We mould toys and camera housings, and I want our own foldable GPS camera quadcopter for hikers and families who won't carry a case. Think 60,000 a year. Folded, it goes in a jacket pouch of 160 × 110 × 75 mm. Ready to fly it may weigh 249 g at most, because the next weight class brings paperwork that our customers won't do. It has to hover for 18 minutes, and full thrust should be at least twice its weight, so that a gust doesn't take it away. Keep to a 7.4 V battery, swapped without tools and charged from an ordinary USB-C lead (plug body 12.35 × 6.5 mm).

The picture is what sells it. The pilot wants to look anywhere from straight down to 20° above level, and the picture must stay level and steady while the aircraft rolls 25° or swings 15° sideways. It's for dry days from 5 to 40 °C. People will be rough with it: allow for a 15 N push on an arm that is already fully open or folded, a landing that puts 12 N on one front corner, and a 10 N knock on the front of the camera. The arms should stay where they're put, with no lock to fiddle with.

It should leave the factory at about 60 dollars, battery included. We mould and assemble here, and buy motors, cells and camera modules. Two things to respect: our moulding floor won't promise plastic walls under 0.8 mm, apart from a short thin edge, and final assembly is by hand, by people who can't juggle loose small parts inside an open body.

The designer's answer:

**What 249 g and 18 minutes ask of the rotors**

The weight is 2.44 N, or 0.61 N a rotor. Large, slow rotors hover cheaply, so I take 122 mm. Each needs about 5.5 mN m at 8,250 rpm: 4.75 W at the shaft, 19 W for four. With motor losses and electronics I expect 31 W. Over 0.3 h that is 9.3 Wh, or 87% of a 7.4 V, 1,450 mAh pack (10.7 Wh).

Rigid 80 mm rotors would save the blade pivots. But shaft power rises as the diameter falls, to 19 × 122/80 = 29 W. That brings the total to at least 41 W and 12.3 Wh, more than the pack holds. So the blades are long and fold. Two swing on each motor bell, on pivots 10 mm apart, and rotation throws them straight.

The motors are bought 1503 outrunners, direct drive and without position sensors, which helps the cost. At 4 A each should give 14 mN m and 1.5 N: 6 N in all, 2.4 times the weight.

**Four long arms beside a narrow body**

Arms in line at one level share the 67.5 mm between front and rear hinges. With pods 20.6 mm across, each could be only 23 mm long, while a rotor reaches 61 mm from its own axis. Side by side, a 39 mm body, two beams and two pods already take 101 mm. A parked blade can stand out 6 mm beyond its pod, which makes 113 mm before any gap.

I stack them instead. The front arms hinge at 41.3 mm above the ground and fold back; the rear ones hinge at 14.3 mm and fold forward beneath them. The body needs that height anyway for belly electronics, battery, deck, flight board and GPS. The front arm is 76.7 mm from hinge to rotor, the rear one 85 mm. Open, the motor diagonal is 236 mm, and front and rear rotors clear each other by about 15 mm.

The body stands on four feet. The high front pods carry legs about 50 mm long, which end 0.6 mm above the ground, catch a crooked landing and hold the antennas.

**Hinges that hold themselves**

A plain friction screw loses its grip with wear and never presses the arm home. A latch is one more thing to operate. I use a spring and a face cam with its crest at 56° of swing: before it the arm is pushed to folded, after it to open.

The flank rises 0.026 mm a degree, or 1.49 mm a radian, so 46 N of spring gives 0.07 N m before friction. I expect 0.04 N m to remain at the stop and 0.13 N m to pass the crest. The spring's 0.95 mm wire gives 25.6 N a millimetre, and it stays pressed by 1.8 mm once the play is taken up. At the crest the wire is stressed to about 1,000 MPa, half its tensile strength. The rotor's reaction tries to fold the open arm with 0.014 N m at 4 A.

Cam and seat are moulded acetal, greased. At 480,000 pieces a year the cost aim rules out turned steel, and one cam, one seat, one spring and one pin serve all four hinges. A clip holds each stack on its pin, so the assembler handles an arm with its hinge complete and only drives the pin home.

**A camera that stays level**

Levelling the picture electronically through 25° of roll would crop a 16:9 frame to 60% of its width and height, and a fixed camera can't look down at all. So the camera hangs under the nose on three motorised axes: yaw ±20°, roll ±30°, and tilt from 35° up to 105° down. The extra tilt takes up the aircraft's own lean.

The bought hollow-shaft motors give 3 mN m. Unbalance and cable loops should ask about 0.5 mN m. Four silicone dampers carry the 27 g assembly. I aim for 50 Hz against the rotors' 137 Hz, which passes about a sixth of the shake.

**Battery, heat and wires**

The pack slides in from the tail between rails and latches behind the tail wall. A belly hatch would take the place of the video module and its downward camera. The USB-C socket is in the pack's side, so it charges outside the aircraft. Hover draws 31/7.4 = 4.2 A; the cells are rated for 12 × 1.45 = 17 A.

Air enters at the chest and leaves through slots in the tail. On its way it passes folded aluminium fins under the flight board, which sheds about 2 W. The video module faces down onto a spreader and fins behind belly vents. Dry-weather use allows these openings.

Arm wires circle the hinge hub and rise to the flight board. The compass sits in the nose, about 45 mm from the battery leads.

**What is moulded, and from what**

Frame, belly and arms are PC-ABS, for toughness; the top cover is ASA, which stands sunlight. Blades, gimbal carrier and yaw bracket are PA6 with 30% glass, for stiffness. The battery case and lid are flame-retardant PC-ABS. Main walls are 0.9 to 1.2 mm. The arms are channels open below, so that wires are laid in rather than threaded, and a screwed strip closes them. Hinge pins and blade screws are cold-headed steel.

**Building and opening it**

Each arm is finished on the bench with motor, light, wires and hinge. The rear arms enter the frame from below, the front ones from above. Flight board, GPS and gimbal follow. The belly stays lowered while its four leads are plugged in; slack loops allow 45 mm on three of them, and the fourth, from the flight board, draws up to 50 mm out of a fold above that board. The fold is laid back before the cover goes on. Then come the top cover, screwed from below, the front blades and the battery. For service, four screws release the belly and four the cover.

**Check against the brief**

- Folded size: met, about 144 × 96 × 68 mm with the blades parked.
- 249 g: to be tested. With a 7 g GPS module and an 18 mm patch the estimate is 251 to 252 g, which is 2 to 3 g over. So I take a 3 g module with a 12 mm patch, which leaves 247 to 248 g but may slow the first fix. The doubt in the bought parts' masses is larger than the 1 to 2 g in hand, so the first samples must be weighed before the class is claimed.
- 18 minutes: to be tested. By calculation 13% of the charge is left.
- Twice the weight in thrust: 2.4 by calculation; to be tested. Heat limits 4 A to about ten seconds.
- 7.4 V, tool-free swap, USB-C: met. The opening is 12.8 mm wide and at least 6.8 mm high.
- Camera angles: missed at the top. The gimbal reaches every angle in flight, but at 20° up the front rotors show in the 120° lens's picture. A narrower lens that still fits behind its window must keep them out, even while the aircraft leans forward and swings 15°; its angle is to be worked out from the open rotors in that position, and it will take in much less of the view. The model that follows doesn't have this lens yet, and it can't be released without it. On the ground roll is held to 20°, because a drum would touch the floor at about 25°.
- Steadiness: to be tested.
- 15 N push at the rotor: to be tested. The front stop sees 15 × 76.7/10.7 = 108 N on a 1.1 mm side wall. The rear stop bears only 5.3 mm from the pin and sees 240 N, which also loads the hinge seat's short journal. Only 0.5 mm of it stands in the arm's bore; alone it would bear 225/(6 × 0.5) = 75 MPa, too much for PC-ABS. The pin's share has to be worked out, or the journal lengthened, before release. Folded, the rests see at most 89 N in front and 142 N at the rear.
- 12 N landing: to be tested. It puts 12 × 88.6 = 1,060 N mm on the front hinge.
- 10 N camera knock: to be tested. It pulls the two rear dampers with 10 × 28/15 = 19 N, or 4.6 MPa in their waists, which soft silicone may not stand. A close stop behind the bracket must take the knock first.
- Arms stay put: missed in front at full thrust; the rest to be tested. Against folding it is 0.04 to 0.014 N m, or to 0.018 at the 1.9 N that a rotor may reach on a full battery. Upward, the hub tips about the edge of what backs its shim. At the rear that is the frame, 3.75 mm from the axis, which asks for more than 1.9 × 81/3.75 = 41 N. The spring therefore presses with 46 N, which holds to 2.1 N there; the price is an arm that is stiffer to fold. In front only the pin's 4.6 mm head backs the shim, so the hub tips at 46 × 2.3/74.4 = 1.4 N, under the 1.5 N peak. The cover must close its 0.05 mm gap over the shim, or the front needs a pin of its own with a head of at least 6.2 mm, which the 4.8 mm channel of the rear seats can't take.
- 5 to 40 °C: to be tested, with the flight board first.
- 0.8 mm walls: main walls met. Short thinner edges, as on the blades, the bezel and the hinge seat, are to be tested.
- Hand assembly: to be tried on the first samples; served by the clipped hinges and bench-built arms.
- 60,000 a year: served by moulding and headed fasteners.
- 60 dollars: not costed; bought parts and assembly time have to be priced before release. Shared hinge parts, acetal cams and sensorless rotor motors serve it.

design.py (build123d, millimetres) builds the pieces and their assembly, and ends with product, the parts list, where each made piece names the folder of its shop programs. Its other words: bodies: what moves as one, the first standing still; joins: how the copies of a body hold; joints: a tree, each at 0 in the pose drawn; stops: copies that meet at the end of a range; followers: pushed along until they touch; springs: their two ends; cables: drawn only; order: each copy with the way it comes from, and how far; show: about six seconds of the product at work; limbs: a latch, tab or flap that bends as part of its piece; yearly: how many are made in a year; spec: the ratings, loads, sizes and flows of such a product; drives: what moves each axis; tools: tool points with their payload; balances: it walks, flies, swims or balances. Part 1 of 3:

FILE: design.py
"""Folding GPS camera quadcopter, standing folded. The nose points to -y; +x is its left side."""
import math
from functools import cache

from build123d import *


# ---- Mouldings. Outlines are corners (x, y, radius); those of the body give its left half.
wall, thin_wall, shell_wall, draft = 1.2, 1.1, 1, 0.7
play = 0.1  # round a piece that is let into another
tie_bore, small_bore, pilot_lean = 1.3, 1.15, 0.5  # at the mouth of the pilots for the 1.6 and 1.4 thread-forming screws
boss_d, small_boss_d = 3.8, 3.2

# ---- Head
deck_under, rim = 40.1, 50.5
deck_top = deck_under + wall
nose_y, ledge_end = -75, -12.7
head_plan = [(15.5, nose_y, 4), (27.6, -53.8, 10), (29.7, -33, 20), (29.7, ledge_end, 1.6), (18, -2.4, 1.6)]
nose_lean, cheek_lean = 7, 1.5
skirt_line = [(-80, 40.4), (-71, 40.4, 4), (-63.5, 36.9, 4), (-45, 37, 60), (0, 39.2)]  # y, z
nose_bevel = [(-76, 50.4), (-68.5, 57.5)]  # y, z
visor_outline = [(18.8, 41.2, 1.5), (22.5, 41.4, 1), (22.2, 49.3, 1.6), (19.2, 49.2, 4), (16.2, 47.9, 2.5), (11.8, 49.3, 5)]  # x, z; the rail above it is 1.2 high
visor_sill = [(14, 43.4, 4)]
visor_flange, visor_end, visor_pegs, visor_peg_d, nose_board_y = (0.7, 1.2), -58.4, (9, 46.3), 1.6, -68
skirt_ribs = [(21.1, -58.2), (26, -46.5), (26.7, -41), (27.2, -35.5)]
gimbal_opening = [(21, -76), (30, -60), (13, -59.5, 3), (13, -35, 2), (8.2, -35, 1), (8.2, -26.4, 1)]  # its tail lets cables and air up from the chest
ledge_band = [(27.6, -48), (29.2, -33), (29.2, -13.2), (18.8, -3.8), (18.8, -1.5), (17.8, -1.5), (17.5, -5.6), (25, -12.4), (27.8, -17), (27.7, -28), (26.8, -34), (26.4, -47.8)]  # thickens the cover's rim where a landing presses the arm against it

# ---- Back. Rows: y, x of the crease, z of the crease, z of the crown, fall of the facet beside it.
roof_rows = [(-78, 10.7, 52.7, 52.9, 0.46), (-63, 13.7, 55.6, 57.4, 0.5), (-48, 15.7, 58, 60.7, 0.53), (-33, 16.3, 59.6, 62.3, 0.55),
             (-18, 16.1, 60.6, 62.8, 0.52), (-3, 15.6, 61.1, 62.8, 0.45), (12, 15, 61.1, 62.5, 0.41), (27, 14.5, 60.7, 62, 0.4),
             (42, 14, 59.7, 60.9, 0.4), (57, 13.5, 58, 59.1, 0.4)]
crease_r = 2.5
cover_seam = [(-80, rim), (-1, rim), (3, 52.6), (60, 55.9)]  # y, z
button_y, button_d, button_collar, button_top, button_travel, switch_h = 28, 8, 58.5, 62, 0.25, 2.5
button_free = 0.4  # between flange and cover, so that no stack of tolerances holds the switch down

# ---- Waist and tail
waist, waist_front, chest_y, tail_y, tail_r = 19.5, -17.2, -32, 57, 4
tail_lean, waist_lean = 11, 1.2
side_seam = [(3.8, deck_under), (27.3, 25.1), (27.6, 14.3)]  # y, z
seam_gap = 0.25
shoulder_plan = [(15, 29.3, 2), (29.7, 34.6, 3), (29.7, 48.4, 5), (23, tail_y, 3)]
shoulder_roof = [(11, 39.3, 6), (31, 31.6)]  # x, z
deck_end = 49.2
deck_windows, deck_window = [(7.2, -12), (7.2, 2), (7.2, 16), (7.2, 30)], (10.4, 12)  # lattice over the battery
tail_window = (15, 7, 1.5, (0, 42))
tail_vents, tail_vent = [(3.6 * k, 48) for k in range(-3, 4)], (2.2, 9)  # x, z; the motor drivers' warm air leaves here
duct_span, duct_outer, duct_top = (39.3, 48.2), 18.55, 42  # the rear arms' wires rise behind a partition, clear of the battery

# ---- Belly
keel_line = [(-40, 4.3), (21, 4.3, 6), (26, 7, 6), (40, 7)]  # y, z
keel_r, haunch_under, haunch_r = 2.2, 6.5, 3.2
haunch_plan = [(15, 26.2, 4), (29.5, 32.2, 4), (29.5, 48.4, 5), (22.8, tail_y, 3.6)]
pad_size, pad_y, pad_under = (23, 25), 9.5, 0.8
front_foot, rear_foot, sole, foot_lean = (13.6, -25.5), (21.6, 37.6), (6, 6.4), 8
chest_notch = [(5.6, 42), (6, 31, 3), (12.2, 31, 3), (14.8, 37.2, 2), (16.2, 38), (16.3, 42)]  # x, z
chest_vents = (3.6, 26, 5, 5)  # x, z, width, height
flow_y, flow_d = -8, 5
belly_vents = [(2.6 * k, pad_y, 15) for k in range(-3, 4)] + [(2.6 * k, -18, 9) for k in range(-2, 3)]  # x, y, length
belly_vent_w = 1.4
rail_ys, rail_top, rail_x, rail_start = (-16.5, 18), 14.3, 7, 22.5  # the battery runs in on two rails and comes to lie on four ribs

# ---- Screws and boards in the body
nose_screw, tail_screw, haunch_screw = (23.4, -50.5), (11.5, 43.6), (18.7, 54.1)
belly_post_top, tail_post_top = 25, 44.5
flight_size, flight_y, flight_z, flight_t, flight_holes = (33, 55), 16, 46, 0.8, (14.4, 21.9)
flight_middle = -3.5  # the board runs on ahead of its four screws, for the battery's leads and the main switch
gps_y, gps_z, gps_ears = -19.5, 52, 12
video_size, video_z, video_holes, video_tab = (28, 42), 8.8, [(x, y) for x in (11, -11) for y in (17.5, -17.5)], (18, 8.4)
coax_socket, camera_socket, video_socket = (7.5, -17.5), (0, -15), (0, -27.3)
spreader_size, spreader_t, spreader_z = (27.6, 41.6), 0.4, 6.4
gap_pad, gap_pad_room = (16, 14, 1), 0.75
card_y, card_slot = -5, (12, 1.8)  # microSD, in the right side
plug_size, plug_ears, plug_boss_h = (13, 5, 6), 8.6, 4.2

# ---- Heat sinks of folded strip: count, pitch, height, length
fin_t, tape_t = 0.2, 0.2
driver_fins, video_fins, camera_fins = (10, 2.6, 4, 40), (8, 2.3, 4.2, 18), (7, 1.6, 7, 9)

# ---- Arm hinges. Each is a cartridge that a clip keeps on its pin: a spring presses a face cam, keyed in the arm, onto a seat, keyed in the body.
# Cam and seat run in silicone grease and slope all the way to one crest: 46 N press the arm home with 0.04 N m, and it takes 0.13 N m to pass the crest.
front_hinge, rear_hinge = (23.5, -23.2, deck_top), (24, 44.3, 14.3)
hinge_gap, root_lift, shim_d, shim_t = 9.2, 0.2, 7.5, 0.5
root_r, root_h, hub_r, hub_h, hub_bore, race_r = 6.2, 8.8, 4, 10.4, 6.2, 5.15
hinge_top = root_lift + hub_h + shim_t
pin_d, pin_head, pin_socket, pin_shoulder, pin_thread = 2.6, (4.6, 1.2), 1.1, 11.9, 3.2
clip_d, clip_t = 4, 0.4  # DIN 6799 1.5, in the relief of the pin's thread
seat_foot, seat_channel, journal_d, journal_h = (8.4, 6.4, 1.2), (4.8, 0.6), 6, 0.7
seat_lead = 0.5  # the foot's bevel turns the seat up the cam's flank as it enters its pocket
cam_d, cam_h, tooth_h, tooth_r = 5.9, 2.3, 1.1, 2.85
cam_rise, cam_crest = 0.026, 22  # mm a degree on the flanks; degrees each side of the crest that are rounded
cam_peak, cam_turn = 56, 125  # degrees from folded to the crest, and from the arm's axis to the middle between the keys
cam_lift = tooth_h - cam_rise * (cam_peak - cam_crest)  # at the stops the cam is still on its flanks, with the play of keys and seat taken up
key_w, key_r, key_turn = 1.8, 4.5, 45
rear_stop, rests = 5.3, {"front": (13, 16), "rear": (9, 13)}  # along the arm: where it bears when open, and when folded
stop_peg, stop_peg_d = (22.7, 53.2), 3  # the belly's peg ties the foot of the rear stop
spring_d, spring_wire, spring_coils, spring_free = 5.85, 0.95, 2.75, 8.2
spring_fitted = root_lift + hub_h - thin_wall - journal_h - cam_lift - cam_h
ledge_t, ledge_span, pocket_wall, pocket_wall_h = 2.6, (-33, -14), 1.5, 6  # the front ledge is thick and boxed in, for a landing on one leg
ledge_root = (17, 11)  # x, length: under the seat the ledge runs in over the belly's rim
insert_d, insert_h, insert_boss = 3.0, 3, 6  # INSERT M2x3
relief_d, relief_w = 1.5, 0.45  # of the M2 threads

# ---- Arms, along x from the hinge, +y outboard, z from the underside of the root.
# step: where the beam deepens, and how much later inboard; under, edge, ridge: heights there and at the pod.
# The swings put the middle of the four rotors within 5 mm of the centre of mass.
front_arm = dict(length=76.7, splay=8.6, swing=112, step=18.3, skew=0.3, under=(-1.8, 1.3), edge=(10.3, 8.8), ridge=(12.1, 11.2), screws=(26, 62), leg=True)
rear_arm = dict(length=85, splay=5.3, swing=105, step=15.4, skew=0.25, under=(-2.5, -4), edge=(8, 4.7), ridge=(11.3, 6.3), screws=(23, 70), leg=False)
beam_inner, beam_outer_end, step_run = -4.3, 5.8, 1.6
pod_r, pod_h, ring_r, ring_h, dome_r, dome_h = 10.3, 11, 9.15, 2.1, 8.05, 2.6
leg_top, leg_knee, leg_front, leg_y, leg_sole_z = 9.1, 5.5, 9.4, -1.4, 0.6
leg_knee_size, leg_sole_size, leg_facet = (6.3, 10.8), (4.2, 7.2), 1.2
antenna_size, antenna_hole, antenna_slit = (0.6, 3.6, 34), (3.2, 2.4), (151, 163)  # its plug passes the hole, and its lead is laid in through the slit in the root
wire_lane, sleeve_x, sleeve_z, sleeve_size, sleeve_wall = -2.4, 9, 3.6, (1.52, 4.8, 4), 0.3
light_d, light_t = 17.4, 0.8

# ---- Motors 1503, z from the top of the pod. Inside
bell_d, bell_gap, bell_h, bell_top = 19, 0.9, 6.9, 2.7
base_d, base_sunk, base_t, motor_circle = 15.4, 1, 2, 12
stator_d, stator_h, stator_z, slots, poles = 15, 3, 1.5, 9, 12
shaft_d, motor_bearing = 2, (5, 2.5)
lead_hole = (-5.6, 2.6)  # x, diameter
base_lugs, base_lug = 6, (2, 1.6, 0.7)  # in the gap under the bell

# ---- Blades, along x from the pivot. Rows: x, leading edge (y, z), trailing edge (y, z), thickness.
blade_circle, blade_boss, blade_bore = 10, (6, 5.4), 3.0
blade_rows = [(1.5, 1.9, 3.7, -1.9, 2.8, 1.6), (6.5, 2.9, 4.9, -3.5, 2.1, 1.5), (11.5, 4.3, 5.6, -7, -0.6, 1.3), (16.5, 5.1, 5.5, -9.1, -1.6, 1.2),
              (21.5, 5.3, 4.8, -9.6, -1.7, 1.15), (26.5, 5.2, 3.8, -9.3, -1.6, 1.1), (31.5, 4.8, 2.8, -8.6, -1.4, 1.05), (36.5, 4.3, 2.1, -7.8, -1.2, 1),
              (41.5, 3.6, 1.6, -6.9, -0.9, 0.95), (46.5, 2.8, 1.2, -6.2, -0.7, 0.9), (51.5, 1.8, 0.9, -5.5, -0.4, 0.9), (56.5, 0, 0.7, -4.8, -0.1, 0.9)]
blade_tip = [(40, 12), (49, 5), (55.7, -0.2, 4), (56.2, -4.3, 1.5), (50, -8), (40, -14)]
camber, aerofoil = 0.045, [(0, 0), (0.03, 0.7), (0.12, 0.96), (0.3, 1), (0.55, 1), (0.8, 0.96), (0.92, 0.8), (0.985, 0.35)]  # shares of chord and thickness; full until the last millimetre, for the least wall of 0.8
blade_pip = (48, -0.8, 3.6, 1.8, 1.7)  # x, y, length, width, top
blade_swing = (-97, 141)  # from straight out, until the blade meets the bell or its neighbour's boss
screw_head, screw_shoulder, screw_thread, blade_play = (4, 0.8), 2.8, 2.65, 0.2

# ---- Gimbal
yaw_y, tilt_y, lens_z, lens_x = -47.5, -56, 15.8, -2.3
gimbal_motor_d, gimbal_motor_h, gimbal_holes, stub_d, stub_flats, stub_h, gimbal_bore = 13, 4.6, 4, 4.2, 3.4, 1.5, 2.2
rotor_tap, stator_tap = 2.1, 2.45  # depths of the motors' M1.4 holes
yaw_face, roll_face, lead_way = 34.4, -43.1, 5.2  # faces of the rotors, and the hole behind each stator for its lead and plug
camera_half, camera_r, camera_front, camera_face = 11.9, 10.6, 12.2, (22.4, 18.8, 3.8)
camera_facet = 2.3
lens_ring_d, lens_d, bezel_t, bezel_rim, lens_bead, lens_notch = 13.4, 10.2, 1.8, 1, (0.4, 0.2), 0.6
camera_screws, module_screws, module_y, lens_hole = [(8.3, 6.3), (-8.3, -6.3)], 6.3, 0.8, 9
module_middle, module_socket = 1.9, (4.6, 6.3)  # from the lens's axis
camera_vents, camera_vent = [(x, way * 5.6) for x in (-3.9, -1.3, 1.3, 3.9) for way in (1, -1)], (1.3, 4.4)  # in the back, over and under the fins
drum_r, drum_face, drum_button, drum_wall = 8.8, 19.6, (7, 6, 0.9), 1.15
pivot_d, pivot_bore, pivot_flange = 3.95, 1.8, (5.2, 0.4)
yoke_h, yoke_bar, yoke_t = 12.4, 1.8, 1.25
bar_relief = (0.85, 4.2)  # depth, and height under the axis: the camera's chin passes the bar when it looks back
cable_notch, cable_clip = (14.7, 5.5), (3.3, 20.5, 24)  # x and height in the yoke; width, bottom and top on the bracket's back
roll_pegs, yaw_notch, yaw_lug = (9.2, 1.7), (4.9, 36.3), 1.4  # they stop roll and yaw 3 to 4 degrees past their range and spare the cables
tilt_stop, tilt_stop_w = 39, 1.4  # degrees up, and width: a lug in the facet of the camera's right rear edge meets a nib on the yoke's bar
tilt_nib, tilt_lug = (-11.5, 9.8, 1, 2.2), (-11.1, 5.4, 9)  # from the camera's middle: x, y, bottom and top of the nib's tip; x, bottom and top of the lug
bracket_lugs = (0.8, 6.6, -42.7, 28.2)  # inner and outer x, front, top
bowl_top, bowl_r = 38.6, 11
bowl_rows = [(34, -58.3, 10.9, 10.5, 8), (32.5, -55.6, 10.2, 9.6, 7), (31, -52.4, 9.3, 8.6, 5.5), (29, -48, 8.2, 7, 3.5),
             (27, -44, 7.5, 4.5, 2), (25, -41.2, 7.1, 2.6, 1.2), (23.5, -39.8, 7, 1.6, 0.9)]  # z, front, half width, front and rear radius
dampers, damper_h, damper_neck, damper_waist = [(17.5, -54.5), (17.5, -39.5)], 4.5, 3, 1.6
carrier_z = deck_top + damper_h
gimbal_board_size, gimbal_board_t, gimbal_board_z, gimbal_board_holes = (30, 24), 0.8, 49.6, 12.3

# ---- Battery
pack_half, pack_front, pack_under, pack_top, pack_wall = 16.1, -21, 14.4, 39.8, 0.9
bay_half = pack_half + 0.25
grip_half, grip_end, grip_ys = 11.6, 64, (58.9, 60.4, 61.9)  # the ribbed tail stands out of the body, to be pinched
runner_h = 1.1  # two runners fit between the belly's rails; upside down they meet the tail wall at the mouth
cell_size, cell_y = (29.5, 60, 7.2), 25
pack_board_size, pack_board_z, socket_size, usb_y = (29.5, 30), 33.4, (11, 7, 3.8), -10
socket_funnel = (0.6, 1)  # a side, and deep
usb_opening, usb_mouth = (12.8, 6.8), 15.1  # takes the 12.35 x 6.5 body of a USB-C plug; the pack is charged out of the aircraft
thermistor_size, thermistor_at = (3, 6, 0.5), (-2.2, 24)  # on the upper cell, well away from the charger
latch_w, latch_t, latch_root, latch_barb, latch_play, latch_press = 20, 1.8, 39, 1.1, 0.35, 5.5
latch_ribs, latch_rib_h = (latch_root - 0.5, latch_root - 10.5), 5  # they stiffen its root: it lets go at about 6 N


# ---- Sketches and features that many pieces use
def slope(degrees):
    return math.tan(math.radians(degrees))


def outline(corners, inset=0.0, on=Plane.XY):
    """A face within the corners (x, y, radius), its sides moved in by inset: one figure, or one a side."""
    count, spots = len(corners), [Vector(c[0], c[1]) for c in corners]
    insets = inset if isinstance(inset, list) else [inset] * count
    hand = math.copysign(1, sum(spots[k - 1].cross(spots[k]).Z for k in range(count)))
    ways = [(spots[(k + 1) % count] - spots[k]).normalized() for k in range(count)]
    bends = []
    for k, corner in enumerate(corners):
        a, b = ways[k - 1], ways[k]
        turn = a.cross(b).Z
        at = spots[k] + (b * insets[k - 1] - a * insets[k]) * (hand / turn)
        if len(corner) < 3:
            bends.append((at, None, at))
            continue
        r = max(corner[2] - math.copysign(1, turn * hand) * (insets[k - 1] + insets[k]) / 2, 0.2)
        half = math.acos(a.dot(b)) / 2
        bends.append((at - a * r * math.tan(half), at + (b - a).normalized() * r * (1 / math.cos(half) - 1), at + b * r * math.tan(half)))
    edges = []
    for k, (start, middle, end) in enumerate(bends):
        edges += [Edge.make_three_point_arc(start, middle, end)] if middle is not None else []
        edges.append(Edge.make_line(end, bends[(k + 1) % count][0]))
    return on * Face(Wire(edges))


def whole(half):
    """The corners of a symmetric outline from those of its half."""
    return [*half, *[(-x, *rest) for x, *rest in reversed(half)]]


def pair(*places):
    return [(side * x, *rest) for x, *rest in places for side in (1, -1)]


def oblong(width, height, r=0, at=(0, 0)):
    return [(at[0] + i * width / 2, at[1] + j * height / 2, *([r] if r else [])) for i, j in ((1, -1), (1, 1), (-1, 1), (-1, -1))]


def polar(r, degrees, at=(0, 0)):
    return (at[0] + r * math.cos(math.radians(degrees)), at[1] + r * math.sin(math.radians(degrees)))


FRONT, SIDE = Plane.XZ, Plane.YZ  # sketches (x, z) with depth along -y, and (y, z) with depth along +x
CUT, KEEP = Mode.SUBTRACT, Mode.INTERSECT


def taper(corners, start, end, inset=0.0, lean=draft, on=Plane.XY, mode=Mode.ADD):
    """A drafted extrusion: full size at start, narrower toward end."""
    return loft([outline(corners, inset, on.offset(start)), outline(corners, inset + abs(end - start) * slope(lean), on.offset(end))], ruled=True, mode=mode)


def across(corners, start=-60, end=60, inset=0.0, on=SIDE, mode=Mode.ADD):
    """A straight extrusion of a profile."""
    return extrude(outline(corners, inset, on.offset(start)), end - start, dir=on.z_dir, mode=mode)


def pegs(places, d, start, end, lean=draft, on=Plane.XY, mode=Mode.ADD):
    """Round bosses or holes: diameter d at end, wider toward start."""
    h, way = abs(end - start), on.z_dir * math.copysign(1, end - start)
    bases = [Plane(on.from_local_coords((x, y, start)), x_dir=on.x_dir, z_dir=way) for x, y, *_ in places]
    return add([Solid.make_cone(d / 2 + h * slope(lean), d / 2, h, b) if lean else Solid.make_cylinder(d / 2, h, b) for b in bases], mode=mode)


def pilots(places, d, mouth, end, on=Plane.XY):
    """Holes for thread-forming screws: diameter d at the mouth, a little less at the floor."""
    return pegs(places, d - 2 * abs(end - mouth) * slope(pilot_lean), mouth, end, pilot_lean, on, CUT)


def turned(profile, mode=Mode.ADD):
    """A profile (radius, z) revolved about z."""
    return revolve(outline(profile, on=FRONT), Axis.Z, mode=mode)


def below(line, floor=-5):
    return [*line, (line[-1][0], floor), (line[0][0], floor)]


def above(line):
    return below(line, 80)


# ---- The body's skin
def head_section(z, inset=0.0):
    leans = [nose_lean, cheek_lean, cheek_lean, cheek_lean]
    return outline(whole(head_plan), [inset + (rim - z) * slope(a) for a in (*leans, cheek_lean, *leans[::-1], nose_lean)], Plane.XY.offset(z))


@cache
def head_form(inset=0.0, bottom=35, top=rim):
    with BuildPart() as form:
        loft([head_section(bottom, inset), head_section(top, inset)], ruled=True)
    return form.part


@cache
def waist_form(inset=0.0, front=waist_front, bottom=23.5):
    """The narrow part of the body; above the deck its tail leans forward."""
    plan = whole([(waist, front), (waist, tail_y - 0.2, tail_r)])
    levels = [(bottom, (bottom - 38) * slope(draft), (bottom - 38) * slope(draft)), (38, 0, 0), (66, 28 * slope(waist_lean), 28 * slope(tail_lean))]
    with BuildPart() as form:
        loft([outline(plan, [inset + side, inset + tail, inset + side, inset + (z - bottom) * slope(draft)], Plane.XY.offset(z)) for z, side, tail in levels], ruled=True)
    return form.part


@cache
def roof_form(sunk=0.0):
    """All that lies under the arched back: a crown between two creases, and a facet each side."""
    sections = []
    for y, crease, z, crown, fall in roof_rows:
        rise = (crown - z) * 1.7 / crease
        half = [(34, 30), (34, z - sunk - (34 - crease) * fall), (crease, z - sunk, crease_r)]
        apex = (0, z - sunk + rise * crease, 0.82 * crease / rise)
        sections.append(outline([*half, apex, *[(-x, *rest) for x, *rest in half[::-1]]], on=FRONT.offset(-y)))
    with BuildPart() as form:
        loft(sections)
        across([*[(y + sunk, z) for y, z in nose_bevel], (-90, 58), (-90, 50)], mode=CUT)
    return form.part


@cache
def shoulder_form(inset=0.0, bottom=rear_hinge[2] + hinge_gap):
    with BuildPart() as form:
        taper(whole(shoulder_plan), bottom, 40, inset + 0.05, lean=1.5)
        across(whole([(31, 10), *shoulder_roof[::-1]]), -70, 0, inset, on=FRONT, mode=KEEP)
        if not inset:
            fillet([e for e in form.edges() if e.bounding_box().min.Z > 30 and e.bounding_box().size.Y < 20], 1)
    return form.part


def hinge_point(hinge, arm, along, out, opened=0):
    """Where a point of a left arm lies in the body's plan."""
    way = 1 if arm is rear_arm else -1
    heading = way * (arm["splay"] + opened - 90)
    return polar(out, heading + way * 90, polar(along, heading, hinge))


def cam_teeth():
    """Two teeth of a face cam, along x, that stand on z = 0. They are screw surfaces, so that cam and seat bear face on face."""
    def section(middle, turn):
        fall = turn ** 2 / (2 * cam_crest) if abs(turn) < cam_crest else abs(turn) - cam_crest / 2
        top = tooth_h - cam_rise * fall
        return outline([(1, -0.5), (3.2, -0.5), (3.2, top), (1, top)], on=FRONT.rotated((0, 0, middle + turn)))

    with BuildPart() as teeth:
        for middle in (0, 180):
            loft([section(middle, turn) for turn in range(-55, 56, 11)])
        Cylinder(tooth_r, 4 * tooth_h, mode=KEEP)
    return teeth.part


def seat_planes(hinge, arm):
    """The left and the right hinge seat, with x along their teeth."""
    heading = (1 if arm is rear_arm else -1) * (arm["splay"] - 90 + cam_turn + cam_peak)
    return [Plane((side * hinge[0], *hinge[1:]), x_dir=(*polar(1, side * heading), 0)) for side in (1, -1)]


def seat_pockets(hinge, arm, depth):
    for on in seat_planes(hinge, arm):
        taper(oblong(*seat_foot[:2], 0.5), 0, -depth, -play - 0.02, on=on, mode=CUT)


def arm_rest(hinge, arm, span, inner):
    """A pad on the body's side, on which the folded arm rests."""
    face = [hinge_point(hinge, arm, along, beam_inner) for along in span]
    return [*face, *[(inner, y) for x, y in face[::-1]]]


def both_sides(corners, *args, **words):
    for side in (1, -1):
        taper([(side * x, *rest) for x, *rest in corners], *args, **words)


def visor_window(inset=0.0, mode=Mode.ADD, reach=2):
    return taper(whole([*visor_sill, *visor_outline]), reach - nose_y, 54, inset - reach * slope(0.5), lean=0.5, on=FRONT, mode=mode)


def battery_mouth(mode=Mode.ADD):
    """Flared, so that the pack finds its way in."""
    return taper(whole([(bay_half, 50.5), (bay_half, tail_y - 1.4), (bay_half + 0.6, tail_y + 0.2), (bay_half + 0.6, 80)]), deck_under, 10, lean=-draft, mode=mode)


def along_ducts(section):
    with BuildPart() as ducts:
        for side in (1, -1):
            across([(side * x, z) for x, z in section], 3 - duct_span[1], -duct_span[0], on=FRONT)
    return ducts.part


def wire_ducts():
    """Between partition and side wall."""
    inner = bay_half + thin_wall + 0.15
    return along_ducts([(inner, 34), (duct_outer, 34), (duct_outer - 0.06, deck_under), (inner + 0.35, duct_top), (inner + 0.08, duct_top)])


def duct_exits():
    """Where the wires come up through the deck."""
    inner = bay_half + thin_wall + 0.15
    return along_ducts([(inner + 0.1, deck_under - 0.9), (inner + 0.3, duct_top + 0.1), (inner - 1.4, duct_top + 0.1)])


def tail_shaft(mode=Mode.ADD):
    """Behind the deck the frame is open from below, and the battery's latch catches."""
    return across([(-40, 10), (-40, deck_under), (deck_end, deck_under), (deck_end + 1.5, 68), (70, 68), (70, 10)], mode=mode)


@cache
def make_top_cover():
    pin_seat = deck_top + hinge_top
    with BuildPart() as room:
        taper(whole(head_plan), rim - 1, 66, shell_wall, lean=1.5)
        add(waist_form(shell_wall))
        add(roof_form(shell_wall + 0.15), mode=KEEP)
    with BuildPart() as bosses:
        pegs(pair(front_hinge), pin_head[0] + 2.2, 60, pin_seat + 0.05)
        both_sides(ledge_band, 60, rim, lean=0.5)
        pegs(pair(nose_screw), boss_d, 60, deck_top)
        pegs(pair(tail_screw), boss_d, 62, tail_post_top)
        pegs([(0, button_y)], button_d + 2.4, 64, button_collar)
        for y in (12, 21):  # ribs that reach down inside the frame's walls and locate the cover
            both_sides(oblong(2.4, 1.1, at=(16.7, y)), 62, 51, lean=0.5)
            both_sides(oblong(2, 1, at=(17.6, y)), 62, 54.6, lean=0.5)
        add(roof_form(shell_wall / 2), mode=KEEP)
    with BuildPart() as cover:
        taper(whole(head_plan), rim, 66, lean=1.5)
        add(waist_form())
        add(roof_form(), mode=KEEP)
        across(below(cover_seam), mode=CUT)
        add(room.part, mode=CUT)
        add(bosses.part)
        pegs(pair(front_hinge), pin_head[0] + play, pin_seat, pin_seat + pin_head[1] + 0.15, lean=0, mode=CUT)  # steadies the head of the hinge pin
        pilots(pair(nose_screw), tie_bore, deck_top, deck_top + 8)
        pilots(pair(tail_screw), tie_bore, tail_post_top, tail_post_top + 8)
        pegs([(0, button_y)], button_d + 0.3, 57, 64, lean=0.5, mode=CUT)
    return cover.part


@cache
def make_frame():
    reach = 9.8

    def stop_wall(along, behind=0.0):
        """The open front arm bears at the cheek; toward the pin the wall falls back and leaves the root free."""
        return hinge_point(front_hinge, front_arm, along, root_r + behind + (reach + 1 - along) * slope(1.3), front_arm["swing"])

    ceiling = rear_hinge[2] + hinge_gap
    with BuildPart() as head:
        add(head_form())
        across(below(skirt_line), mode=CUT)
        add(head_form(wall, deck_top, rim + 1), mode=CUT)
        taper(whole([stop_wall(-2.5), stop_wall(14), (40, -30), (40, 5)]), deck_top, 60, lean=-draft, mode=CUT)
        both_sides([stop_wall(-2.5), stop_wall(reach), stop_wall(reach, wall), stop_wall(-2.5, wall)], deck_top, rim)
        with BuildPart(mode=CUT):  # inside the skirt
            loft([head_section(deck_under, wall + 0.1).moved(Pos(0, 0, -5)), head_section(deck_under, wall + 0.15)], ruled=True)
            taper(oblong(2 * waist + 0.7, 40, at=(0, -14)), 35, deck_under)
        for at in skirt_ribs:
            both_sides(oblong(2.8, 1.5, at=at), deck_top - 0.5, 37.6, lean=0.6)
        with BuildPart(mode=CUT):
            across(whole(gimbal_opening), 39, 42, on=Plane.XY)
            add(head_form(wall, 39, 42), mode=KEEP)
        visor_window(mode=CUT)
    with BuildPart() as room:
        add(waist_form(wall, -20, 20))
        add(shoulder_form(wall, 22))
        tail_shaft(mode=KEEP)
    with BuildPart() as envelope:
        add([waist_form(wall / 2), shoulder_form(wall / 2)])
        taper(whole(shoulder_plan), ceiling, 10, 0.06, lean=0.5)
        across(oblong(80, 20, at=(0, 35)), 10, ceiling, on=Plane.XY)
    with BuildPart() as rear:  # a fin ahead of each rear root, the post behind it that stops the open arm, and the boss for the pin
        flank = [hinge_point(rear_hinge, rear_arm, along, root_r + (rear_stop - along) * slope(1.8) - 0.03, rear_arm["swing"]) for along in (-4.5, 9)]
        both_sides([*flank, (30, 58), (bay_half, 58), (bay_half, 53.5)], rear_hinge[2], 38, lean=-0.5)
        add(waist_form(wall - 0.05, 40, 10), mode=CUT)
        both_sides([(bay_half, 54.2), (waist - 0.6, 51.6), (waist - 0.6, 58), (bay_half, 58)], rear_hinge[2], 52, lean=-0.5)  # round the belly's screw
        pegs(pair(rear_hinge), shim_d, 38, rear_hinge[2] + hinge_top)
        both_sides(oblong(2.6, 4, at=(rear_hinge[0] + hub_r, rear_hinge[1])), rear_hinge[2] + hinge_top, 38, lean=-0.5)
        both_sides(oblong(1.3, 11.4, at=(waist - 0.5, 33.6)), rear_hinge[2] + seam_gap, 38, lean=-0.5, inset=0.06)
        both_sides(arm_rest(rear_hinge, rear_arm, rests["rear"], waist - 0.7), ceiling - 3, 38, lean=-0.5)
        add(envelope.part, mode=KEEP)
    with BuildPart() as partition:
        (front, back), inner, outer, t = duct_span, bay_half + 0.05, waist - 0.8, thin_wall
        both_sides([(inner, front - t), (outer, front - t), (outer, front), (inner + t, front), (inner + t, back), (outer, back), (outer, back + t), (inner, back + t)],
                   ceiling + 0.5, deck_under + 0.1, lean=-0.5)
    with BuildPart() as frame:
        add(waist_form())
        add(shoulder_form())
        across(above(cover_seam), mode=CUT)
        across(below([(-40, deck_under), *[(y + seam_gap * 1.8, z) for y, z in side_seam]]), mode=CUT)
        add(room.part, mode=CUT)
        loft([outline(oblong(2 * half, y + 30, at=(0, y / 2 - 15)), on=Plane.XY.offset(z)) for z, half, y in
              ((deck_top, waist - 1.55, deck_end + 1.5 * wall / (68 - deck_under)), (68, waist - 1.25, deck_end + 1.5))], ruled=True, mode=CUT)
        add(head.part)
        add([rear.part, partition.part])
        add([wire_ducts(), duct_exits()], mode=CUT)
        battery_mouth(mode=CUT)
        lip = [(deck_end - 2.5, deck_under), (deck_end + 0.5, deck_under), (deck_end + 0.5, deck_under + 0.6)]  # the deck's edge turns up and leads the pack's nose in
        across(lip, -bay_half + 0.2, bay_half - 0.2, mode=CUT)
        across([(deck_end - 2.5, deck_top), (deck_end, deck_top), (deck_end, deck_top + 0.6)], -bay_half, bay_half)
        for at in tail_vents:
            across(oblong(*tail_vent, 0.8, at), -tail_y, -deck_end - 1.5, on=FRONT, mode=CUT)
        rear_insert = rear_hinge[2] - seat_channel[1] + pin_shoulder + clip_t
        pegs(pair(rear_hinge), clip_d + 0.4, ceiling, rear_insert, mode=CUT)
        pegs(pair(rear_hinge), insert_d, rear_insert, rear_insert + insert_h, lean=0, mode=CUT)
        pegs(pair(rear_hinge), insert_d - 0.6, rear_insert, 31.5, mode=CUT)
        pegs(pair(stop_peg), stop_peg_d - 0.15, rear_hinge[2], 31, lean=0.5, mode=CUT)
        pilots(pair(haunch_screw), tie_bore, rear_hinge[2], rear_hinge[2] + 8)
        # the front hinge
        both_sides(arm_rest(front_hinge, front_arm, rests["front"], waist - 0.7), deck_top, deck_top + 5, lean=0.5)
        both_sides([(x, ledge_span[k]) for x, k in ((waist + 0.45, 0), (29, 0), (29, 1), (waist + 0.45, 1))], deck_under + 0.1, deck_top - ledge_t)
        both_sides(oblong(6, ledge_root[1], at=(ledge_root[0] + 3, front_hinge[1])), deck_under + 0.1, deck_top - ledge_t)
        back = front_hinge[0] - root_r - 0.3
        both_sides([stop_wall(-2.3, wall), stop_wall(-2.3), (back, -26.6), (back, waist_front), (waist - 0.4, waist_front), (waist - 0.4, waist_front + pocket_wall),
                    (back - pocket_wall, waist_front + pocket_wall), (back - pocket_wall, -27.7)], deck_top, deck_top + pocket_wall_h, lean=0.5)
        pegs(pair(front_hinge), insert_boss, deck_under, deck_under - insert_h)
        pegs(pair(front_hinge), insert_d, deck_under - insert_h, deck_under, lean=0, mode=CUT)
        seat_pockets(front_hinge, front_arm, seat_foot[2])
        # posts for the boards, the belly and the cover
        board_posts = pair(*[(flight_holes[0], flight_y + way * flight_holes[1]) for way in (1, -1)])
        pegs(board_posts, boss_d, deck_under, flight_z)
        pilots(board_posts, tie_bore, flight_z, deck_under)
        taper(oblong(1.4, 4, at=(0, button_y)), deck_under, flight_z - tape_t - fin_t)  # between two fins: it takes the push on the button
        pegs(pair((gps_ears, gps_y)), boss_d, deck_under, gps_z)
        pilots(pair((gps_ears, gps_y)), tie_bore, gps_z, deck_top + 1)
        pegs(pair(front_foot), boss_d, deck_top, belly_post_top)
        pilots(pair(front_foot), tie_bore, belly_post_top, belly_post_top + 7)
        pegs(pair(front_foot), 1.9, deck_top, belly_post_top + 8.2, mode=CUT)
        pegs(pair(tail_screw), 5.8, deck_under, tail_post_top)
        pegs(pair(tail_screw), 3.5, deck_under, tail_post_top - wall, mode=CUT)
        pegs(pair(tail_screw, nose_screw), 1.8, deck_under, rim, lean=0, mode=CUT)
        pegs(plug_places(), boss_d, deck_under, deck_top + plug_boss_h)
        pilots(plug_places(), tie_bore, deck_under, deck_top + plug_boss_h)
        # openings in the deck
        pegs(pair(*dampers), damper_neck, deck_under, deck_top, lean=0, mode=CUT)
        for at in pair(*deck_windows):
            across(oblong(*deck_window, 1.5, at), deck_under, deck_top, on=Plane.XY, mode=CUT)
        across(oblong(*tail_window), deck_under, deck_top, on=Plane.XY, mode=CUT)
        across(oblong(9, 6, 0.5, (0, plug_places()[0][1] - 1.5)), deck_under, deck_top, on=Plane.XY, mode=CUT)  # the plug's terminals
    return frame.part


def plug_places():
    return pair((plug_ears, pack_front - play - plug_size[1] / 2))


@cache
def belly_form(inset=0.0):
    top = 1 if inset else 0
    with BuildPart() as keel:
        taper(whole([(waist, chest_y, 3.2), (waist, 34, 3.2)]), deck_under + top, 2, inset, lean=0.6)
        across(below([(y, z + inset, *r) for y, z, *r in keel_line]), mode=CUT)
        fillet([e for e in keel.edges() if e.bounding_box().max.Z < 9 and e.bounding_box().size.X < 30 or e.bounding_box().max.Z < 9 and not -30 < e.center().Y < 31], keel_r - inset)
    with BuildPart() as haunch:
        taper(whole(haunch_plan), rear_hinge[2] + top, haunch_under + inset, inset, lean=2)
        fillet(haunch.edges().group_by(Axis.Z)[0], haunch_r - inset)
    with BuildPart() as pad:
        taper(oblong(*pad_size, 3.5, (0, pad_y)), 6.8 + top, pad_under + inset, inset, lean=10)
        fillet(pad.edges().group_by(Axis.Z)[0], 1.5 - inset)
    with BuildPart() as form:
        add([keel.part, haunch.part, pad.part])
    return form.part


def chest_slot(mode=Mode.ADD):
    return across(chest_notch, -chest_y - 2, -chest_y + 3, on=FRONT, mode=mode)


def rim_notches():
    """In the belly's rim: for the roots of the front ledges, and for the battery's runners."""
    with BuildPart() as notches:
        both_sides(oblong(6, ledge_root[1] + 0.3, at=(waist, front_hinge[1])), deck_top - ledge_t - 0.15, deck_top, lean=-draft)
        taper(whole([(rail_x - 0.65, tail_y - 3), (rail_x - 0.65, tail_y - 2), (rail_x + 0.15, tail_y + 1)]), pack_under - runner_h - 0.3, rail_top + 1, lean=-draft)
    return notches.part


def card_opening(more=0.0):
    return oblong(card_slot[0] + more, card_slot[1] + more, 0.5, (card_y, video_z - 0.7))


def foot_core(at, mode=Mode.ADD):
    return taper(oblong(3.4, 2.4, 0.8, (at[0], at[1] - 0.7)), wall, 8, lean=-4, mode=mode)


@cache
def make_belly():
    ledge = rear_hinge[2]
    with BuildPart() as foot:
        taper(oblong(*sole, 1.4), 0, 8, lean=-foot_lean)
        fillet(foot.edges().group_by(Axis.Z)[0], 0.6)
    with BuildPart() as inside:
        for y in rail_ys:  # the battery lies on these ribs and slides between them
            both_sides(oblong(4.4, 1.5, at=(16.6, y)), 4, rail_top, lean=0.5)
            both_sides(oblong(2.6, 1.3, at=(pack_half + 1.5, y)), rail_top, 29, lean=0.5)
        both_sides(oblong(thin_wall, tail_y - rail_start, at=(rail_x, (tail_y + rail_start) / 2)), rail_top, 4, lean=-0.5)
        pegs(video_holes, small_boss_d, 1, video_z)
        pegs(video_holes, small_boss_d + 1.4, 1, spreader_z)
        pegs(pair(front_foot), 5.3, 4, belly_post_top)
        pegs(pair(haunch_screw), 5.2, 4, ledge)
        both_sides([(haunch_screw[0], 53), (stop_peg[0] - 1, 51.5), (27, 51.5), (27, 58), (haunch_screw[0], 58)], ledge, 4, lean=-0.5)
        with BuildPart():  # a socket for each rear hinge's seat
            both_sides(oblong(11, 11.2, 1.5, (rear_hinge[0] + 0.8, rear_hinge[1])), ledge, 4, lean=-0.5)
            seat_pockets(rear_hinge, rear_arm, ledge)
        add(belly_form(thin_wall / 2), mode=KEEP)
    with BuildPart() as belly:
        add(belly_form())
        with Locations(*pair(front_foot, rear_foot)):
            add(foot.part)
        across(above([(-40, deck_under), *side_seam, (70, ledge)]), mode=CUT)
        add(belly_form(thin_wall), mode=CUT)
        add(inside.part)
        for at in pair(rear_foot):
            foot_core(at, mode=CUT)
        pegs(pair(stop_peg), stop_peg_d - 0.2, ledge, ledge + 2.5, lean=2)
        for at, top in ((front_foot, belly_post_top), (haunch_screw, ledge)):
            pegs(pair(at), 3.3, 0, top - wall, lean=0.5, mode=CUT)
            pegs(pair(at), 1.8, top - wall, top, lean=0, mode=CUT)
        pilots(video_holes, small_bore, video_z, video_z - 3.55)
        add(rim_notches(), mode=CUT)
        across(card_opening(), -waist - 1, 1.7 - waist, mode=CUT)
        pegs(pair(tail_screw), 3.8, 5, 9, lean=0, mode=CUT)  # the driver reaches the cover's screws through these
        pegs([(0, flow_y)], flow_d, 0, 6, lean=0, mode=CUT)
        for x, y, length in belly_vents:
            across(oblong(belly_vent_w, length, 0.6, (x, y)), 0, 6, on=Plane.XY, mode=CUT)
        for at in pair(chest_vents[:2]):  # cooling air comes in here
            across(oblong(*chest_vents[2:], 0.5, at), -chest_y - 3, -chest_y + 3, on=FRONT, mode=CUT)
        chest_slot(mode=CUT)
    return belly.part


@cache
def make_visor():
    with BuildPart() as flange:
        visor_window(-visor_flange[0])
        add(head_form(wall, 42.2, rim - 0.1), mode=KEEP)
    with BuildPart() as visor:
        visor_window(play)
        add(head_form(), mode=KEEP)
        add(flange.part)
        add(head_form(wall + visor_flange[1]), mode=CUT)
        across(oblong(60, 20, at=(0, visor_end + 10)), 35, 55, on=Plane.XY, mode=CUT)
        pegs(pair(visor_pegs), 3, 72.8, -nose_board_y, on=FRONT)
        pegs(pair(visor_pegs), visor_peg_d, -nose_board_y, -nose_board_y - 1.4, lean=0, on=FRONT)
    return visor.part


@cache
def make_power_button():
    """Origin on the switch. A cap on a stem, with a flange that keeps it under the cover."""
    flange, top = (z - flight_z - flight_t - switch_h for z in (button_collar - button_free, button_top))
    r = button_d / 2
    with BuildPart() as button:
        turned([(0, 0), (1.1, 0), (1.3, top - 1.1), (r - 1.1, top - 1.1), (r - 1, flange - 1), (r + 1, flange - 1), (r + 1, flange), (r, flange), (r - 0.06, top, 0.4), (0, top)])
    return button.part


# ---- Arms: an open channel from the hinge's eye to the motor pod, closed from below by a strip
def beam_plan(arm):
    return [(0, beam_inner), (arm["length"], beam_inner), (arm["length"], beam_outer_end), (0, root_r)]


def step_plane(arm):
    """The steps run slantwise across the beam, as the ledges end."""
    return Plane((0, root_r, 0), x_dir=(1, 0, 0), z_dir=(0, -1, 0)), Vector(arm["skew"], -1, 0)


def slantwise(arm, profile, mode=Mode.ADD):
    on, way = step_plane(arm)
    return extrude(outline(profile, on=on).moved(Pos(way * -8)), 30, dir=way, mode=mode)


def under_line(arm, lift=0.0):
    step, (deep, end) = arm["step"], arm["under"]
    return [(-15, lift), (step - step_run + 0.8 * lift, lift), (step + 0.8 * lift, deep + lift), (arm["length"] - pod_r - 6, end + lift), (arm["length"] + 30, end + lift)]


def under_z(arm, x):
    (x0, z0), (x1, z1) = under_line(arm)[2:4]
    return z0 + (z1 - z0) * min((x - arm["skew"] * root_r - x0) / (x1 - x0), 1)


def beam_form(arm, inset=0.0):
    """The beam with its chamfered back, open below."""
    step, length, sections = arm["step"], arm["length"] - pod_r, []
    for x in (-2, arm["length"] + 2):
        share = (x - step) / (length - step)
        edge, ridge = (a + (b - a) * share for a, b in (arm["edge"], arm["ridge"]))
        sections.append(outline([(8, -12), (8, edge - (ridge - edge) * 0.3), (-1.5, ridge, 3), (-8, ridge), (-8, -12)], inset, SIDE.offset(x)))
    with BuildPart() as form:
        loft(sections, ruled=True)
        slantwise(arm, [(-15, root_h - inset), (step - step_run + 0.6 * inset, root_h - inset), (step - step_run + 6 + 0.6 * inset, root_h + 6 - inset), (-15, root_h + 6)], mode=CUT)
        taper(beam_plan(arm), -6, 16, inset - 6 * slope(0.6), lean=0.6, mode=KEEP)
    return form.part


def leg_section(arm, z, inset=0.0):
    """Front, back and half width of the leg at a height."""
    sole_z = leg_sole_z - deck_top - root_lift
    share = (z - leg_knee) / (sole_z - leg_knee)
    deep, wide = (a + (b - a) * share for a, b in zip(leg_knee_size, leg_sole_size))
    front = arm["length"] + leg_front + 0.5 * share
    return front + inset, front + deep - inset, wide / 2 - inset


def leg_facets(front, back, half):
    """The leg's section: a facet at each front corner."""
    side = [(front, half - leg_facet, 0.5), (front + leg_facet, half, 0.5), (back, half, 0.9)]
    return [*[(x, leg_y + y, r) for x, y, r in side], *[(x, leg_y - y, r) for x, y, r in side[::-1]]]


def leg_outline(arm, z):
    return outline(leg_facets(*leg_section(arm, z)), on=Plane.XY.offset(z))


def leg_back(arm):
    """The plane of the leg's back: x across, y down the leg, z outward."""
    top, low = (Vector(leg_section(arm, z)[1], leg_y, z) for z in (leg_knee, leg_knee - 10))
    return Plane(top, x_dir=(0, -1, 0), z_dir=Vector(0, -1, 0).cross(low - top))


def leg_hatch(arm):
    return whole([(leg_knee_size[1] / 2 - 1.35, 0.3, 0.6), (leg_sole_size[1] / 2 - 1.25, 45, 0.6)])


def leg_pocket(arm):
    """The antenna's room in the leg, with the seat for its cover and the way into the pod."""
    with BuildPart() as pocket:
        taper(leg_hatch(arm), 0.3, -thin_wall, on=leg_back(arm), lean=2)
        top, low = leg_knee - 0.35, leg_knee - 44
        loft([outline([(leg_section(arm, z)[0] + wall, leg_y - leg_section(arm, z, 1.9)[2]), (leg_section(arm, z)[1] - 0.5, leg_y - leg_section(arm, z, 1.8)[2]),
                       (leg_section(arm, z)[1] - 0.5, leg_y + leg_section(arm, z, 1.8)[2]), (leg_section(arm, z)[0] + wall, leg_y + leg_section(arm, z, 1.9)[2])],
                      on=Plane.XY.offset(z)) for z in (top, low)], ruled=True)
        across(oblong(*antenna_hole, 0.3, (leg_y, top - antenna_hole[1] / 2 - 0.02)), arm["length"] + pod_r - 1.6, arm["length"] + leg_front + 2)
    return pocket.part


def pod_top(arm):
    return arm["under"][1] + pod_h


def motor_screws(at=(0, 0)):
    return [polar(motor_circle / 2, 120 * k, at) for k in range(3)]


def wire_race(start, end, inset=0.0):
    """A sector round the hinge's hub, on the inboard side."""
    with BuildSketch() as race:
        Circle(race_r - inset)
        Circle(hub_r + inset, mode=CUT)
        add(outline([(0, 0), polar(12, -start), polar(12, -(start + end) / 2 + 1), polar(12, -end)]), mode=KEEP)
    return race.sketch


def cam_key(more=0.0):
    half, tip = key_w / 2 + more, key_r + 2 * more
    return [(2, -half), (tip, -half, 0.4), (tip, half, 0.4), (2, half)]

def arm_shape(arm):
    length, low, top = arm["length"], arm["under"][1], pod_top(arm)
    pod = [(length, 0)]
    with BuildPart() as room:
        add(beam_form(arm, thin_wall))
        pegs([(0, 0)], 2 * hub_r - 0.12, 16, -6, lean=0.5, mode=CUT)
        across(oblong(9, 10, at=(-1.5, 3)), -7, 16, on=Plane.XY, mode=CUT)
        taper([(2, 2.6), (7, 4), (7, 8), (2, 8)], -1, 16, lean=-0.5, mode=CUT)  # solid where the open arm bears on its stop
        across(oblong(2 * pod_r, 20, at=(length + 2.5, 0)), top - 2 * wall - 0.5, 20, on=Plane.XY, mode=CUT)
        loft([wire_race(25, 150).moved(Pos(0, 0, -1)), wire_race(25, 150, 0.07).moved(Pos(0, 0, root_h - thin_wall))], ruled=True)
        pegs(pod, 2 * (ring_r - 0.04), low - 1, top - base_sunk - wall)
    with BuildPart() as eye:
        pegs([(0, 0)], 2 * root_r - 0.18, 0, root_h, lean=0.6)
        pegs([(0, 0)], 2 * hub_r - 0.1, root_h, hub_h)
    with BuildPart() as cup:
        turned([(0, low), (pod_r, low, 0.45), (pod_r - 0.14, top, 0.6), (base_d / 2 + play, top), (base_d / 2 + play - 0.02, top - base_sunk), (0, top - base_sunk)])
    with BuildPart() as made:
        add(beam_form(arm))
        slantwise(arm, below(under_line(arm), -20), mode=CUT)
        fillet([e for e in made.edges() if e.length > 30 and e.center().Z > 4 and abs(e.center().Y) > 3.5], 0.6)
        across(oblong(base_d + 2, 20, at=(length + 1, 0)), top - base_sunk - 0.3, 20, on=Plane.XY, mode=CUT)
        add([eye.part, cup.part.moved(Pos(length, 0))])
        if arm["leg"]:
            front, back, half = leg_section(arm, leg_knee)
            loft([leg_outline(arm, leg_sole_z - deck_top - root_lift), leg_outline(arm, leg_knee),
                  outline(leg_facets(front + 0.05, back - 1.25, half - 0.5), on=Plane.XY.offset(leg_top))], ruled=True)
            taper(oblong(3, 7, at=(length + leg_front - 0.6, leg_y)), low + 0.5, leg_top - 0.2)
        add(room.part, mode=CUT)
        with BuildPart():  # bosses for the strip's screws and ribs that hold the light down
            for x in arm["screws"]:
                pegs([(x, 1)], small_boss_d, 14, under_z(arm, x) + 2.3)
            add(beam_form(arm, thin_wall / 2), mode=KEEP)
        for k in (60, 135, 225, 300):
            on = Plane((length, 0, 0), x_dir=(*polar(1, k), 0))
            taper(oblong(1.9, 1, at=(ring_r - 0.55, 0)), top - base_sunk - wall + 0.2, low + thin_wall + 1 + light_t, lean=0.5, on=on)
        for x in arm["screws"]:
            pilots([(x, 1)], small_bore, under_z(arm, x) + 2.3, under_z(arm, x) + 5.9)
        roof = hub_h - thin_wall
        turned([(0, 0), (hub_bore / 2, 0), (hub_bore / 2 - roof * slope(0.5), roof), (1.9, roof), (1.8, roof - 0.7), (0, roof - 0.7)], mode=CUT)  # the nose centres the spring
        for way in (1, -1):
            taper(cam_key(0.12), 0, root_h - thin_wall, lean=0.5, on=Plane.XY.rotated((0, 0, cam_turn + way * key_turn)), mode=CUT)
        pegs([(0, 0)], pin_d + 1.5 * play, hub_h, 0, lean=0, mode=CUT)
        extrude(wire_race(95, 150, 0.07).moved(Pos(0, 0, root_h - thin_wall)), thin_wall, mode=CUT)
        pegs(motor_screws(pod[0]), 1.8, top, top - 3, lean=0, mode=CUT)
        pegs(pod, 5, top, top - 3, lean=0, mode=CUT)
        pegs([(length + lead_hole[0], 0)], lead_hole[1], top, top - 3, lean=0, mode=CUT)
        if arm["leg"]:
            add(leg_pocket(arm), mode=CUT)
            taper([polar(hub_r + 0.1, 5 - antenna_slit[0]), polar(race_r - 0.1, 5 - antenna_slit[0]), polar(race_r - 0.1, -antenna_slit[0]), polar(root_r + 1, -antenna_slit[0]),
                   polar(root_r + 1, -antenna_slit[1]), polar(hub_r + 0.1, -antenna_slit[1] - 3)], root_h + 0.1, -0.1, lean=-0.5, mode=CUT)
    return made.part


def strip_shape(arm):
    """Closes the channel and the pod, and ends in the ring that carries the light dome."""
    length, low = arm["length"], arm["under"][1]
    with BuildPart() as ring:
        turned([(dome_r + 0.07, low - ring_h), (ring_r - 0.1, low - ring_h, 0.5), (ring_r - 0.07, low + thin_wall), (dome_r + 0.1, low + thin_wall)])
    with BuildPart() as strip:
        slantwise(arm, [*under_line(arm), *under_line(arm, thin_wall)[::-1]])
        across([(root_r + 1.3, beam_inner), (length - 5, beam_inner), (length - 5, beam_outer_end), (root_r + 1.3, root_r - 0.05)], -10, 10, thin_wall + play, on=Plane.XY, mode=KEEP)
        pegs([(length, 0)], 2 * ring_r - 1.2, -10, 10, lean=0, mode=CUT)
        add(ring.part.moved(Pos(length, 0)))
        for x in arm["screws"]:
            z = under_z(arm, x)
            pegs([(x, 1)], 4.8, z + 0.5, z + 2.3, lean=2)
            pegs([(x, 1)], 3, z - 1, z + 1.3, lean=2, mode=CUT)
            pegs([(x, 1)], 1.6, z, z + 3, lean=0, mode=CUT)
    return strip.part


def other_hand(part):
    with BuildPart() as other:
        add(part)
        mirror(about=Plane.XZ, mode=Mode.REPLACE)
    return other.part


@cache
def make_front_arm_right():
    return arm_shape(front_arm)


@cache
def make_front_arm_left():
    return other_hand(make_front_arm_right())


@cache
def make_rear_arm_left():
    return arm_shape(rear_arm)


@cache
def make_rear_arm_right():
    return other_hand(make_rear_arm_left())


@cache
def make_front_strip_right():
    return strip_shape(front_arm)


@cache
def make_front_strip_left():
    return other_hand(make_front_strip_right())


@cache
def make_rear_strip_left():
    return strip_shape(rear_arm)


@cache
def make_rear_strip_right():
    return other_hand(make_rear_strip_left())


@cache
def make_leg_cover():
    with BuildPart() as cover:
        taper(leg_hatch(front_arm), 0, -thin_wall, play, lean=2)
    return cover.part


@cache
def make_wire_sleeve():
    """Shrunk onto an arm's wires and bonded to its wall, so that folding doesn't pull on the motor's leads."""
    wide, high, length = sleeve_size
    with BuildPart() as sleeve:
        across(oblong(wide, high, 0.55), 0, length)
        across(oblong(wide, high, 0.55), 0, length, sleeve_wall, mode=CUT)
    return sleeve.part


@cache
def make_light_dome():
    """Origin on the underside of its flange."""
    foot = -ring_h - thin_wall
    with BuildPart() as dome:
        with BuildSketch(FRONT):
            with BuildLine():
                Polyline((dome_r - 0.04, foot), (dome_r, 0), (light_d / 2 + 0.2, 0), (light_d / 2 + 0.2, 1), (dome_r - 1, 1), (dome_r - 1.08, foot + 0.6))
                TangentArc((0, foot - dome_h + 1.1), (dome_r - 1.08, foot + 0.6), tangent=(1, 0))
                Line((0, foot - dome_h + 1.1), (0, foot - dome_h))
                TangentArc((0, foot - dome_h), (dome_r - 0.04, foot), tangent=(1, 0))
            make_face()
        revolve(axis=Axis.Z)
    return dome.part


# ---- Hinge
@cache
def make_hinge_pin():
    """Origin under the head; the shoulder bottoms on clip and insert, so that the ledges stay clear of the arm. A nylon patch locks its thread."""
    shoulder, tip = pin_shoulder, pin_shoulder + pin_thread
    with BuildPart() as pin:
        turned([(0, -pin_head[1]), (pin_head[0] / 2, -pin_head[1], 0.4), (pin_head[0] / 2, 0), (pin_d / 2, 0), (pin_d / 2, shoulder - 0.15), (pin_d / 2 - 0.15, shoulder),
                (relief_d / 2, shoulder), (relief_d / 2, shoulder + relief_w), (1, shoulder + relief_w), (1, tip - 0.25), (0.75, tip), (0, tip)])
        with BuildSketch(Plane.XY.offset(-pin_head[1])):
            RegularPolygon(0.75, 6, major_radius=False)
        extrude(amount=pin_socket, mode=CUT)
    return pin.part


@cache
def make_hinge_cam():
    """A disc with two keys; the two teeth under it climb over those of the seat between folded and open."""
    with BuildPart() as cam:
        pegs([(0, 0)], cam_d, tooth_h, cam_h, lean=0)
        for way in (1, -1):
            across(cam_key(), tooth_h, cam_h, on=Plane.XY.rotated((0, 0, way * key_turn)))
        add(cam_teeth().moved(Pos(0, 0, tooth_h) * Rot(180, 0, 0)))
        Cylinder(pin_d / 2 + play, 3 * cam_h, mode=CUT)
    return cam.part


@cache
def make_hinge_seat():
    """Origin on the ledge. The foot is keyed in the body, the journal runs in the arm's bore, and the channel takes the clip or the pin's head."""
    length, width, depth = seat_foot
    with BuildPart() as seat:
        across(oblong(length, width, 0.5), seat_lead - depth, 0, on=Plane.XY)
        taper(oblong(length, width, 0.5), seat_lead - depth, -depth, lean=45)
        turned([(0, 0), (journal_d / 2, 0), (journal_d / 2, journal_h - 0.1), (journal_d / 2 - 0.1, journal_h), (0, journal_h)])
        add(cam_teeth().moved(Pos(0, 0, journal_h)))
        across(oblong(seat_channel[0], 2 * width), -depth, -seat_channel[1], on=Plane.XY, mode=CUT)
        Cylinder((pin_d + 1.5 * play) / 2, 4 * cam_h, mode=CUT)
    return seat.part


@cache
def make_hinge_clip():
    with BuildPart() as clip:
        add(ring(clip_d, relief_d, clip_t))
        across(oblong(clip_d, 1.28, at=(clip_d / 2, 0)), 0, clip_t, on=Plane.XY, mode=CUT)
    return clip.part


def ring(outer, inner, height, z=0.0):
    with BuildPart() as part:
        with BuildSketch(Plane.XY.offset(z)):
            Circle(outer / 2)
            Circle(inner / 2, mode=CUT)
        extrude(amount=height)
    return part.part


@cache
def make_hinge_spring():
    return ring(spring_d, spring_d - 2 * spring_wire, spring_fitted)


@cache
def make_hinge_shim():
    return ring(shim_d, pin_d + play, shim_t)


@cache
def make_insert():
    return ring(insert_d, 2, insert_h, -insert_h)


# ---- Motor 1503, a bought unit
@cache
def make_motor_base():
    """Flange, bearing tube and the stack of nine teeth."""
    top = stator_z + stator_h
    with BuildPart() as base:
        turned([(2, -base_sunk + motor_bearing[1]), (2.5, -base_sunk + motor_bearing[1]), (2.5, -base_sunk), (base_d / 2 - 0.3, -base_sunk), (base_d / 2, 0.3 - base_sunk), (base_d / 2, base_t - base_sunk),
                (3.2, base_t - base_sunk), (3.2, top + 0.4), (2.5, top + 0.4), (2.5, top + 0.4 - motor_bearing[1]), (2, top + 0.4 - motor_bearing[1])])
        with BuildSketch(Plane.XY.offset(stator_z)):
            Circle(stator_d / 2)
            Circle(stator_d / 2 - 0.7, mode=CUT)
            with PolarLocations(stator_d / 2, slots, 180 / slots):
                Rectangle(2, 1.2, mode=CUT)
            with PolarLocations(5.2, slots):
                Rectangle(4, 1.2)
            Circle(3.9)
            Circle(3.1, mode=CUT)
        extrude(amount=stator_h)
        with BuildSketch(Plane.XY.offset(play)):
            with PolarLocations(base_d / 2, base_lugs, 30):
                Rectangle(*base_lug[:2])
        extrude(amount=base_lug[2])
        pegs(motor_screws(), 1.6, -base_sunk, base_t - base_sunk, lean=0, mode=CUT)
        pegs([(lead_hole[0], 0)], lead_hole[1], -base_sunk, base_t - base_sunk, lean=0, mode=CUT)
    return base.part


@cache
def make_motor_winding():
    with BuildPart() as winding:
        for k in range(slots):
            on = SIDE.rotated((0, 0, 360 * k / slots))
            across(oblong(2.6, stator_h + 0.8, 0.6, (0, stator_z + stator_h / 2)), 4, 6.6, on=on)
            across(oblong(1.2, stator_h, at=(0, stator_z + stator_h / 2)), 4, 6.6, on=on, mode=CUT)
        add(ring(8.8, 7.9, 0.3, stator_z - 0.35))
    return winding.part


@cache
def make_motor_bearing():
    return ring(motor_bearing[0], shaft_d + 0.04, motor_bearing[1])


@cache
def make_motor_bell():
    """The bell with its twelve magnets, its shaft and the clip under the lower bearing."""
    top, r = bell_gap + bell_h, bell_d / 2
    with BuildPart() as bell:
        turned([(0, -base_sunk - 0.9), (1, -base_sunk - 0.9), (1, -base_sunk - 0.45), (1.7, -base_sunk - 0.45), (1.7, -base_sunk - 0.05), (1, -base_sunk - 0.05),
                (1, stator_z + stator_h + 0.45), (1.6, stator_z + stator_h + 0.45), (1.6, top - bell_top), (r - 0.8, top - bell_top), (r - 0.8, bell_gap),
                (r - 0.2, bell_gap), (r, bell_gap + 0.2), (r, top - 0.5), (r - 0.5, top), (1.2, top), (1, top - 0.2), (0, top - 0.2)])
        with BuildSketch(Plane.XY.offset(stator_z - 0.3)):
            with PolarLocations(stator_d / 2 + 0.75, poles):
                Rectangle(1.1, 3.2)
        extrude(amount=stator_h + 0.6)
        with BuildSketch(Plane.XY.offset(top)) as windows:
            Circle(r - 1.4)
            Circle(3, mode=CUT)
            Rectangle(bell_d, 4.6, mode=CUT)
            Rectangle(1.6, bell_d, mode=CUT)
            fillet(windows.vertices(), 0.6)
        extrude(amount=-bell_top, mode=CUT)
        pegs(pair((blade_circle / 2, 0)), 2, top, top - bell_top, lean=0, mode=CUT)
    return bell.part


# ---- Blades
def camber_point(row, share, lift=0.0):
    """A point of a blade's mean line, from the leading edge (0) to the trailing edge (1)."""
    x, y0, z0, y1, z1, thick = row
    return Vector(x, y0 + (y1 - y0) * share, z0 + (z1 - z0) * share + 4 * camber * (y0 - y1) * share * (1 - share) + lift)


def blade_section(row):
    """A cambered aerofoil with a round nose; it runs out to a trailing edge of 0.3 to 0.4."""
    x, y0, z0, y1, z1, thick = row
    half = thick / 2 * math.hypot(1, (z0 - z1) / (y0 - y1))
    upper, lower = ([camber_point(row, share, way * full * half) for share, full in aerofoil] for way in (1, -1))
    steps = [math.sqrt(share) for share, _ in aerofoil]
    return Face(Wire([Edge.make_spline(upper, parameters=steps), Edge.make_three_point_arc(upper[-1], camber_point(row, 1), lower[-1]), Edge.make_spline(lower, parameters=steps)]))


@cache
def make_blade_ccw():
    """Turns anticlockwise, seen from above. Origin on the bell, at the pivot."""
    d, h = blade_boss
    with BuildPart() as blade:
        loft([blade_section(row) for row in blade_rows])
        across([*blade_tip, (-5, -14), (-5, 12)], -10, 10, on=Plane.XY, mode=KEEP)
        x, y, length, width, top = blade_pip
        taper(oblong(length, width, width / 2 - 0.05, (x, y)), top - 0.9, top, lean=15)
        revolve(outline([(0, 0), (-d / 2 + 0.03, 0, 0.2), (-d / 2, h, 0.35), (0, h)], on=FRONT), Axis.Z)
        pegs([(0, 0)], blade_bore, 0, h, lean=0, mode=CUT)
        pegs([(0, 0)], screw_head[0] + 0.2, h, h - screw_head[1] - blade_play, lean=0, mode=CUT)
    return blade.part
